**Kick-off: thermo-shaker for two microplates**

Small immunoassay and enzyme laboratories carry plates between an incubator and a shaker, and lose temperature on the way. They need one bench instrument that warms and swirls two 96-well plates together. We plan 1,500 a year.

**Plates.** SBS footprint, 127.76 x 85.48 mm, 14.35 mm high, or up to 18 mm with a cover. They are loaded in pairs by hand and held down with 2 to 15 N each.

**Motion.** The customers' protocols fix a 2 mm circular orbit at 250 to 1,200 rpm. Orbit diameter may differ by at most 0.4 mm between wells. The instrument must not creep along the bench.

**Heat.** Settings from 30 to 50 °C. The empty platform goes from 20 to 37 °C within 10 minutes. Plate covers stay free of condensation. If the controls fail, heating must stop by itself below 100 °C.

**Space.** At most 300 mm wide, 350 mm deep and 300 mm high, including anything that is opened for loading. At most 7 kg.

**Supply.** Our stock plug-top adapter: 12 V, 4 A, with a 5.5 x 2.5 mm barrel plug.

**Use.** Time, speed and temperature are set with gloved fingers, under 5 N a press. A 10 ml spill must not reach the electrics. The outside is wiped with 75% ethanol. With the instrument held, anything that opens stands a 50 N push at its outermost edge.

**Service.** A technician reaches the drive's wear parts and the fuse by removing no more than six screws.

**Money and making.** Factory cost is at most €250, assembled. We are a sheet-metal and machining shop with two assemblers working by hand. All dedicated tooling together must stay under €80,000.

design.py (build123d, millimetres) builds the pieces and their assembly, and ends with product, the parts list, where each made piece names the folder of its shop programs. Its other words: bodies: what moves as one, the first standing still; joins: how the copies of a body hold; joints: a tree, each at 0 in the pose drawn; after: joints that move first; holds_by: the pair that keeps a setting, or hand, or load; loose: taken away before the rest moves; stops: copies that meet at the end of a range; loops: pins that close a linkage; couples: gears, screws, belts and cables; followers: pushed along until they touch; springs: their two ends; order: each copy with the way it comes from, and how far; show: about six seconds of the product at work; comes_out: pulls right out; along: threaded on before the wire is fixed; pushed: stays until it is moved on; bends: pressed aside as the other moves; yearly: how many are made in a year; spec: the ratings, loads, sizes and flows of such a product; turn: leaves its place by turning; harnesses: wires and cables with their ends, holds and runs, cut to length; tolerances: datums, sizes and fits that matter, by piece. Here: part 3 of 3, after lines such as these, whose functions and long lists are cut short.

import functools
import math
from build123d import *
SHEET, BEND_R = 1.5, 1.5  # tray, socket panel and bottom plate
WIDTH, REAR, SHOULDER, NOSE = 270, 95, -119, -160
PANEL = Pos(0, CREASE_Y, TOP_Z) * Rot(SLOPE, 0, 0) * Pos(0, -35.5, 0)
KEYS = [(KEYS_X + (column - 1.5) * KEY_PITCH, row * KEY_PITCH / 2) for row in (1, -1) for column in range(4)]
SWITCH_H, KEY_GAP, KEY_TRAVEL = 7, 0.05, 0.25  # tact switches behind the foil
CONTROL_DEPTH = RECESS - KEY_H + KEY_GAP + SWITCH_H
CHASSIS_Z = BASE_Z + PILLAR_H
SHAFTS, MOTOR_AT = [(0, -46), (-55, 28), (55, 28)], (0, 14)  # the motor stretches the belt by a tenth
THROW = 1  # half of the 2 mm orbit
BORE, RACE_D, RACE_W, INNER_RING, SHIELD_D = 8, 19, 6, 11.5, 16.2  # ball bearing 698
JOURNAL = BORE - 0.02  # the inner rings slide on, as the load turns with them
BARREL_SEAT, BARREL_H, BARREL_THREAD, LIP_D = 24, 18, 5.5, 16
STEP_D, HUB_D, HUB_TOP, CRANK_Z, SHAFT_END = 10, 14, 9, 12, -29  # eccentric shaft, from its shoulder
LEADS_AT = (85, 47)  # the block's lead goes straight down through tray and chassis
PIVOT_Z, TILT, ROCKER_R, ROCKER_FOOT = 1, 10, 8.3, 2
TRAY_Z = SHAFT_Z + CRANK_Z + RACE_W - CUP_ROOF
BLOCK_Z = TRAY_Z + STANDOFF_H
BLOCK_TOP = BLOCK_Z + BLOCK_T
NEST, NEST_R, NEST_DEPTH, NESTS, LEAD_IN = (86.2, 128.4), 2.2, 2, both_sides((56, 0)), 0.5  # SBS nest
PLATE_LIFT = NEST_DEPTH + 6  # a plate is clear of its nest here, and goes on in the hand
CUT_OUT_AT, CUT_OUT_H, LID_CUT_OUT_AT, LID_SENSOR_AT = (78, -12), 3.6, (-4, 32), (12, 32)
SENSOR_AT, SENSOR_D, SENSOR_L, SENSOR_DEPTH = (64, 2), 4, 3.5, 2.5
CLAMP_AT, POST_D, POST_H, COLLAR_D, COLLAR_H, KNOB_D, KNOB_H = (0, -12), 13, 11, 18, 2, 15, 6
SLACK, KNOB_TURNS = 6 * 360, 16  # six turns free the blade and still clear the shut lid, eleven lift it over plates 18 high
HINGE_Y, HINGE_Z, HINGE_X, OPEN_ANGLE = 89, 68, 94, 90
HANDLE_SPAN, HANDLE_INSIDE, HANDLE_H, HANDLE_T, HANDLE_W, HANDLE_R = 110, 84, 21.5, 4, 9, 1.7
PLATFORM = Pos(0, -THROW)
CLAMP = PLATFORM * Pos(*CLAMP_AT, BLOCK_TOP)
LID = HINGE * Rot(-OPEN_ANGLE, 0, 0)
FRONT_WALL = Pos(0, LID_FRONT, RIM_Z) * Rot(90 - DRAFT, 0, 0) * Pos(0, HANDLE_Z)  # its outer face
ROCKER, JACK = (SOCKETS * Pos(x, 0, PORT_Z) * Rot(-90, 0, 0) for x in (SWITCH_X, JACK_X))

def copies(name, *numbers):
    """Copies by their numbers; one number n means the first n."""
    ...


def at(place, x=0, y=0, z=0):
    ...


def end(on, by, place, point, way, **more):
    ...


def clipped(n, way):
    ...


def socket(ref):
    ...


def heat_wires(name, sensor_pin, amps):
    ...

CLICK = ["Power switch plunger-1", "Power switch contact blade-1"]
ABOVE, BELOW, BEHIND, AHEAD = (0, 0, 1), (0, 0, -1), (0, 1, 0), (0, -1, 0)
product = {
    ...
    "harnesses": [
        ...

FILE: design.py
        {"name": "Block", "after": "Block foam-1",
         "ends": {"heater": end("Block heater-1", "lead", PLATFORM * Pos(*CUT_OUT_AT), (7, 4, BLOCK_Z - 2.3), BEHIND),
                  "sensor": end("Thermistor-1", "lead", PLATFORM * Pos(*SENSOR_AT), (1.5, 0, BLOCK_Z - 1.3), (1, 0, 0)), "board": socket("J2")},
         "holds": {"block": clipped(3, BEHIND), "clip": clipped(2, AHEAD)},
         "runs": [["heater", 38, "block"], ["sensor", 37, "block"],
                  ["block", 100, at(PLATFORM, *LEADS_AT, TRAY_Z - 3), [LEADS_AT[0], LEADS_AT[1] + 2, CHASSIS_Z + 3], [LEADS_AT[0], 36, 28], "clip", 115, [84, -8, 22], [82, -52, 21], [94, -69, 19], "board"]],
         "wires": heat_wires("BLOCK", 3, 1.8)},
    ],
    "tolerances": {
        "Bearing housing": {"features": [{"at": [0, 0, z], "size": "JS7", "position": 0.02} for z in (RACE_W / 2, BARREL_H - RACE_W / 2)]},
        "Eccentric shaft": {"features": [{"at": [JOURNAL / 2, 0, -RACE_W / 2], "size": "js6", "ra": 0.8},
                                         {"at": [THROW + JOURNAL / 2, 0, CRANK_Z + RACE_W / 2], "size": "js6", "position": 0.03, "ra": 0.8}]},
        "Tray": {"features": [{"at": [x, y, SHEET / 2], "size": "H8", "position": 0.08} for x, y in SHAFTS]},
    },
    "spec": {
        "work": [{"drive": "motor", "by": "motor", "out": "crank 1", "travel": 430, "newtons": 8, "rated": 20}],
        "size": [WIDTH, None, None], "grams": 6100, "volts": 12, "watts": 40, "rpm": 1200, "range_c": [4, 60], "hot": {"Block heater-1": 60, "Lid heater-1": 60},  # from a cold room to the highest setting
        "mates": [["Heated block-1", "SBS nest"], ["Microplate-1", "SBS plate"], ["Microplate-1", "wells 96"]],
        "loads": [{"joint": "lid", "newtons": 50}, {"on": "DC socket-1", "newtons": 40, "way": AHEAD, "at": at(JACK)}],
        "wetted": copies("Microplate", 2), "meets": ["water"],
        "acts": [
            {"act": "switch on", "joint": "power", "from": 0, "to": 2 * TILT, "grip": "Power switch rocker-1", "at": at(ROCKER, 6, 0, 4.3), "hold": "Housing-1",
             "by": ["Power switch spring-1", CLICK], "curve": [[0, 3.4], [8, 2.7], [TILT, 0], [2 * TILT, -0.9]], "source": "worked"},
            {"act": "key press", "joint": "key 8", "from": 0, "to": KEY_TRAVEL, "grip": "Key button-8", "at": at(PANEL, *KEYS[7], SWITCH_H - CONTROL_DEPTH), "hold": "Housing-1",
             "by": ["the switch's snap dome", "the foil's pillow"], "curve": [[0, 0.3], [0.15, 3.6], [0.22, 2.7], [KEY_TRAVEL, 4.1]], "source": "worked"},  # the foil takes 5 N a mm
            {"act": "loosen the clamp", "joint": "knob", "from": 0, "to": SLACK, "grip": "Clamp knob-1", "at": at(CLAMP, z=POST_H + KNOB_H / 2), "hold": "Housing-1",
             "by": [["Clamp knob-1", "Clamp blade-1"], ["Clamp knob-1", "Clamp post-1"]], "curve": [[0, 80], [15, 18], [SLACK, 2]], "source": "worked"},
            {"act": "turn the blade aside", "joint": "blade.turn", "from": 0, "to": 90, "grip": "Clamp blade-1", "at": at(CLAMP, 25, 0, POST_H + 5), "hold": "Housing-1",
             "by": [["Clamp blade-1", "Clamp knob-1"], "Clamp spring-1"], "curve": [[0, 4], [10, 3], [90, 3]], "source": "worked"},
            {"act": "plate in nest", "joint": "left plate", "from": PLATE_LIFT, "to": 0, "grip": "Microplate-1", "at": at(PLATFORM, *NESTS[0], BLOCK_TOP + 7), "hold": "Housing-1",
             "by": [["Microplate-1", "Heated block-1"]], "curve": [[PLATE_LIFT, -0.45], [0.2, -0.45], [0, 1]], "source": "worked"},
            {"act": "turn the blade over the plates", "joint": "blade.turn", "from": 90, "to": 0, "grip": "Clamp blade-1", "at": at(CLAMP, 25, 0, POST_H + 5), "hold": "Housing-1",
             "by": [["Clamp blade-1", "Clamp knob-1"], "Clamp spring-1"], "curve": [[90, 4], [80, 3], [0, 3]], "source": "worked"},
            {"act": "tighten the clamp", "joint": "knob", "from": SLACK, "to": 0, "grip": "Clamp knob-1", "at": at(CLAMP, z=POST_H + KNOB_H / 2), "hold": "Housing-1",
             "by": [["Clamp knob-1", "Clamp blade-1"], ["Clamp knob-1", "Clamp post-1"]], "curve": [[SLACK, 2], [15, 20], [0, 120]], "source": "worked"},
            {"act": "shut the lid", "joint": "lid", "from": 0, "to": OPEN_ANGLE, "grip": "Handle-1", "at": at(LID * FRONT_WALL, z=HANDLE_H - HANDLE_T / 2), "hold": "Housing-1",
             "by": [["Hinge plate-1", "Hinge pin-1"]], "curve": [[0, 1], [24, 0], [60, -1.5], [OPEN_ANGLE, -2.3]], "source": "worked"},
            {"act": "open the lid", "joint": "lid", "from": OPEN_ANGLE, "to": 0, "grip": "Handle-1", "at": at(LID * FRONT_WALL, z=HANDLE_H - HANDLE_T / 2), "hold": "Housing-1",
             "by": [["Hinge plate-1", "Hinge pin-1"]], "curve": [[OPEN_ANGLE, 2.3], [60, 1.5], [24, 0], [0, -1]], "source": "worked"},
            {"act": "lift a plate out", "joint": "left plate", "from": 0, "to": PLATE_LIFT, "grip": "Microplate-1", "at": at(PLATFORM, *NESTS[0], BLOCK_TOP + 7), "hold": "Housing-1",
             "by": [["Microplate-1", "Heated block-1"]], "curve": [[0, 0.45], [PLATE_LIFT, 0.45]], "source": "worked"},
        ],
    },
    "show": [
        {"light": True, "seconds": 0.5},
        {"move": {"motor": 1440}, "seconds": 3, "steady": True},
        {"move": {"lid": OPEN_ANGLE}, "seconds": 1.3},
        {"move": {"lid": 0}, "seconds": 1.2},
    ],
}
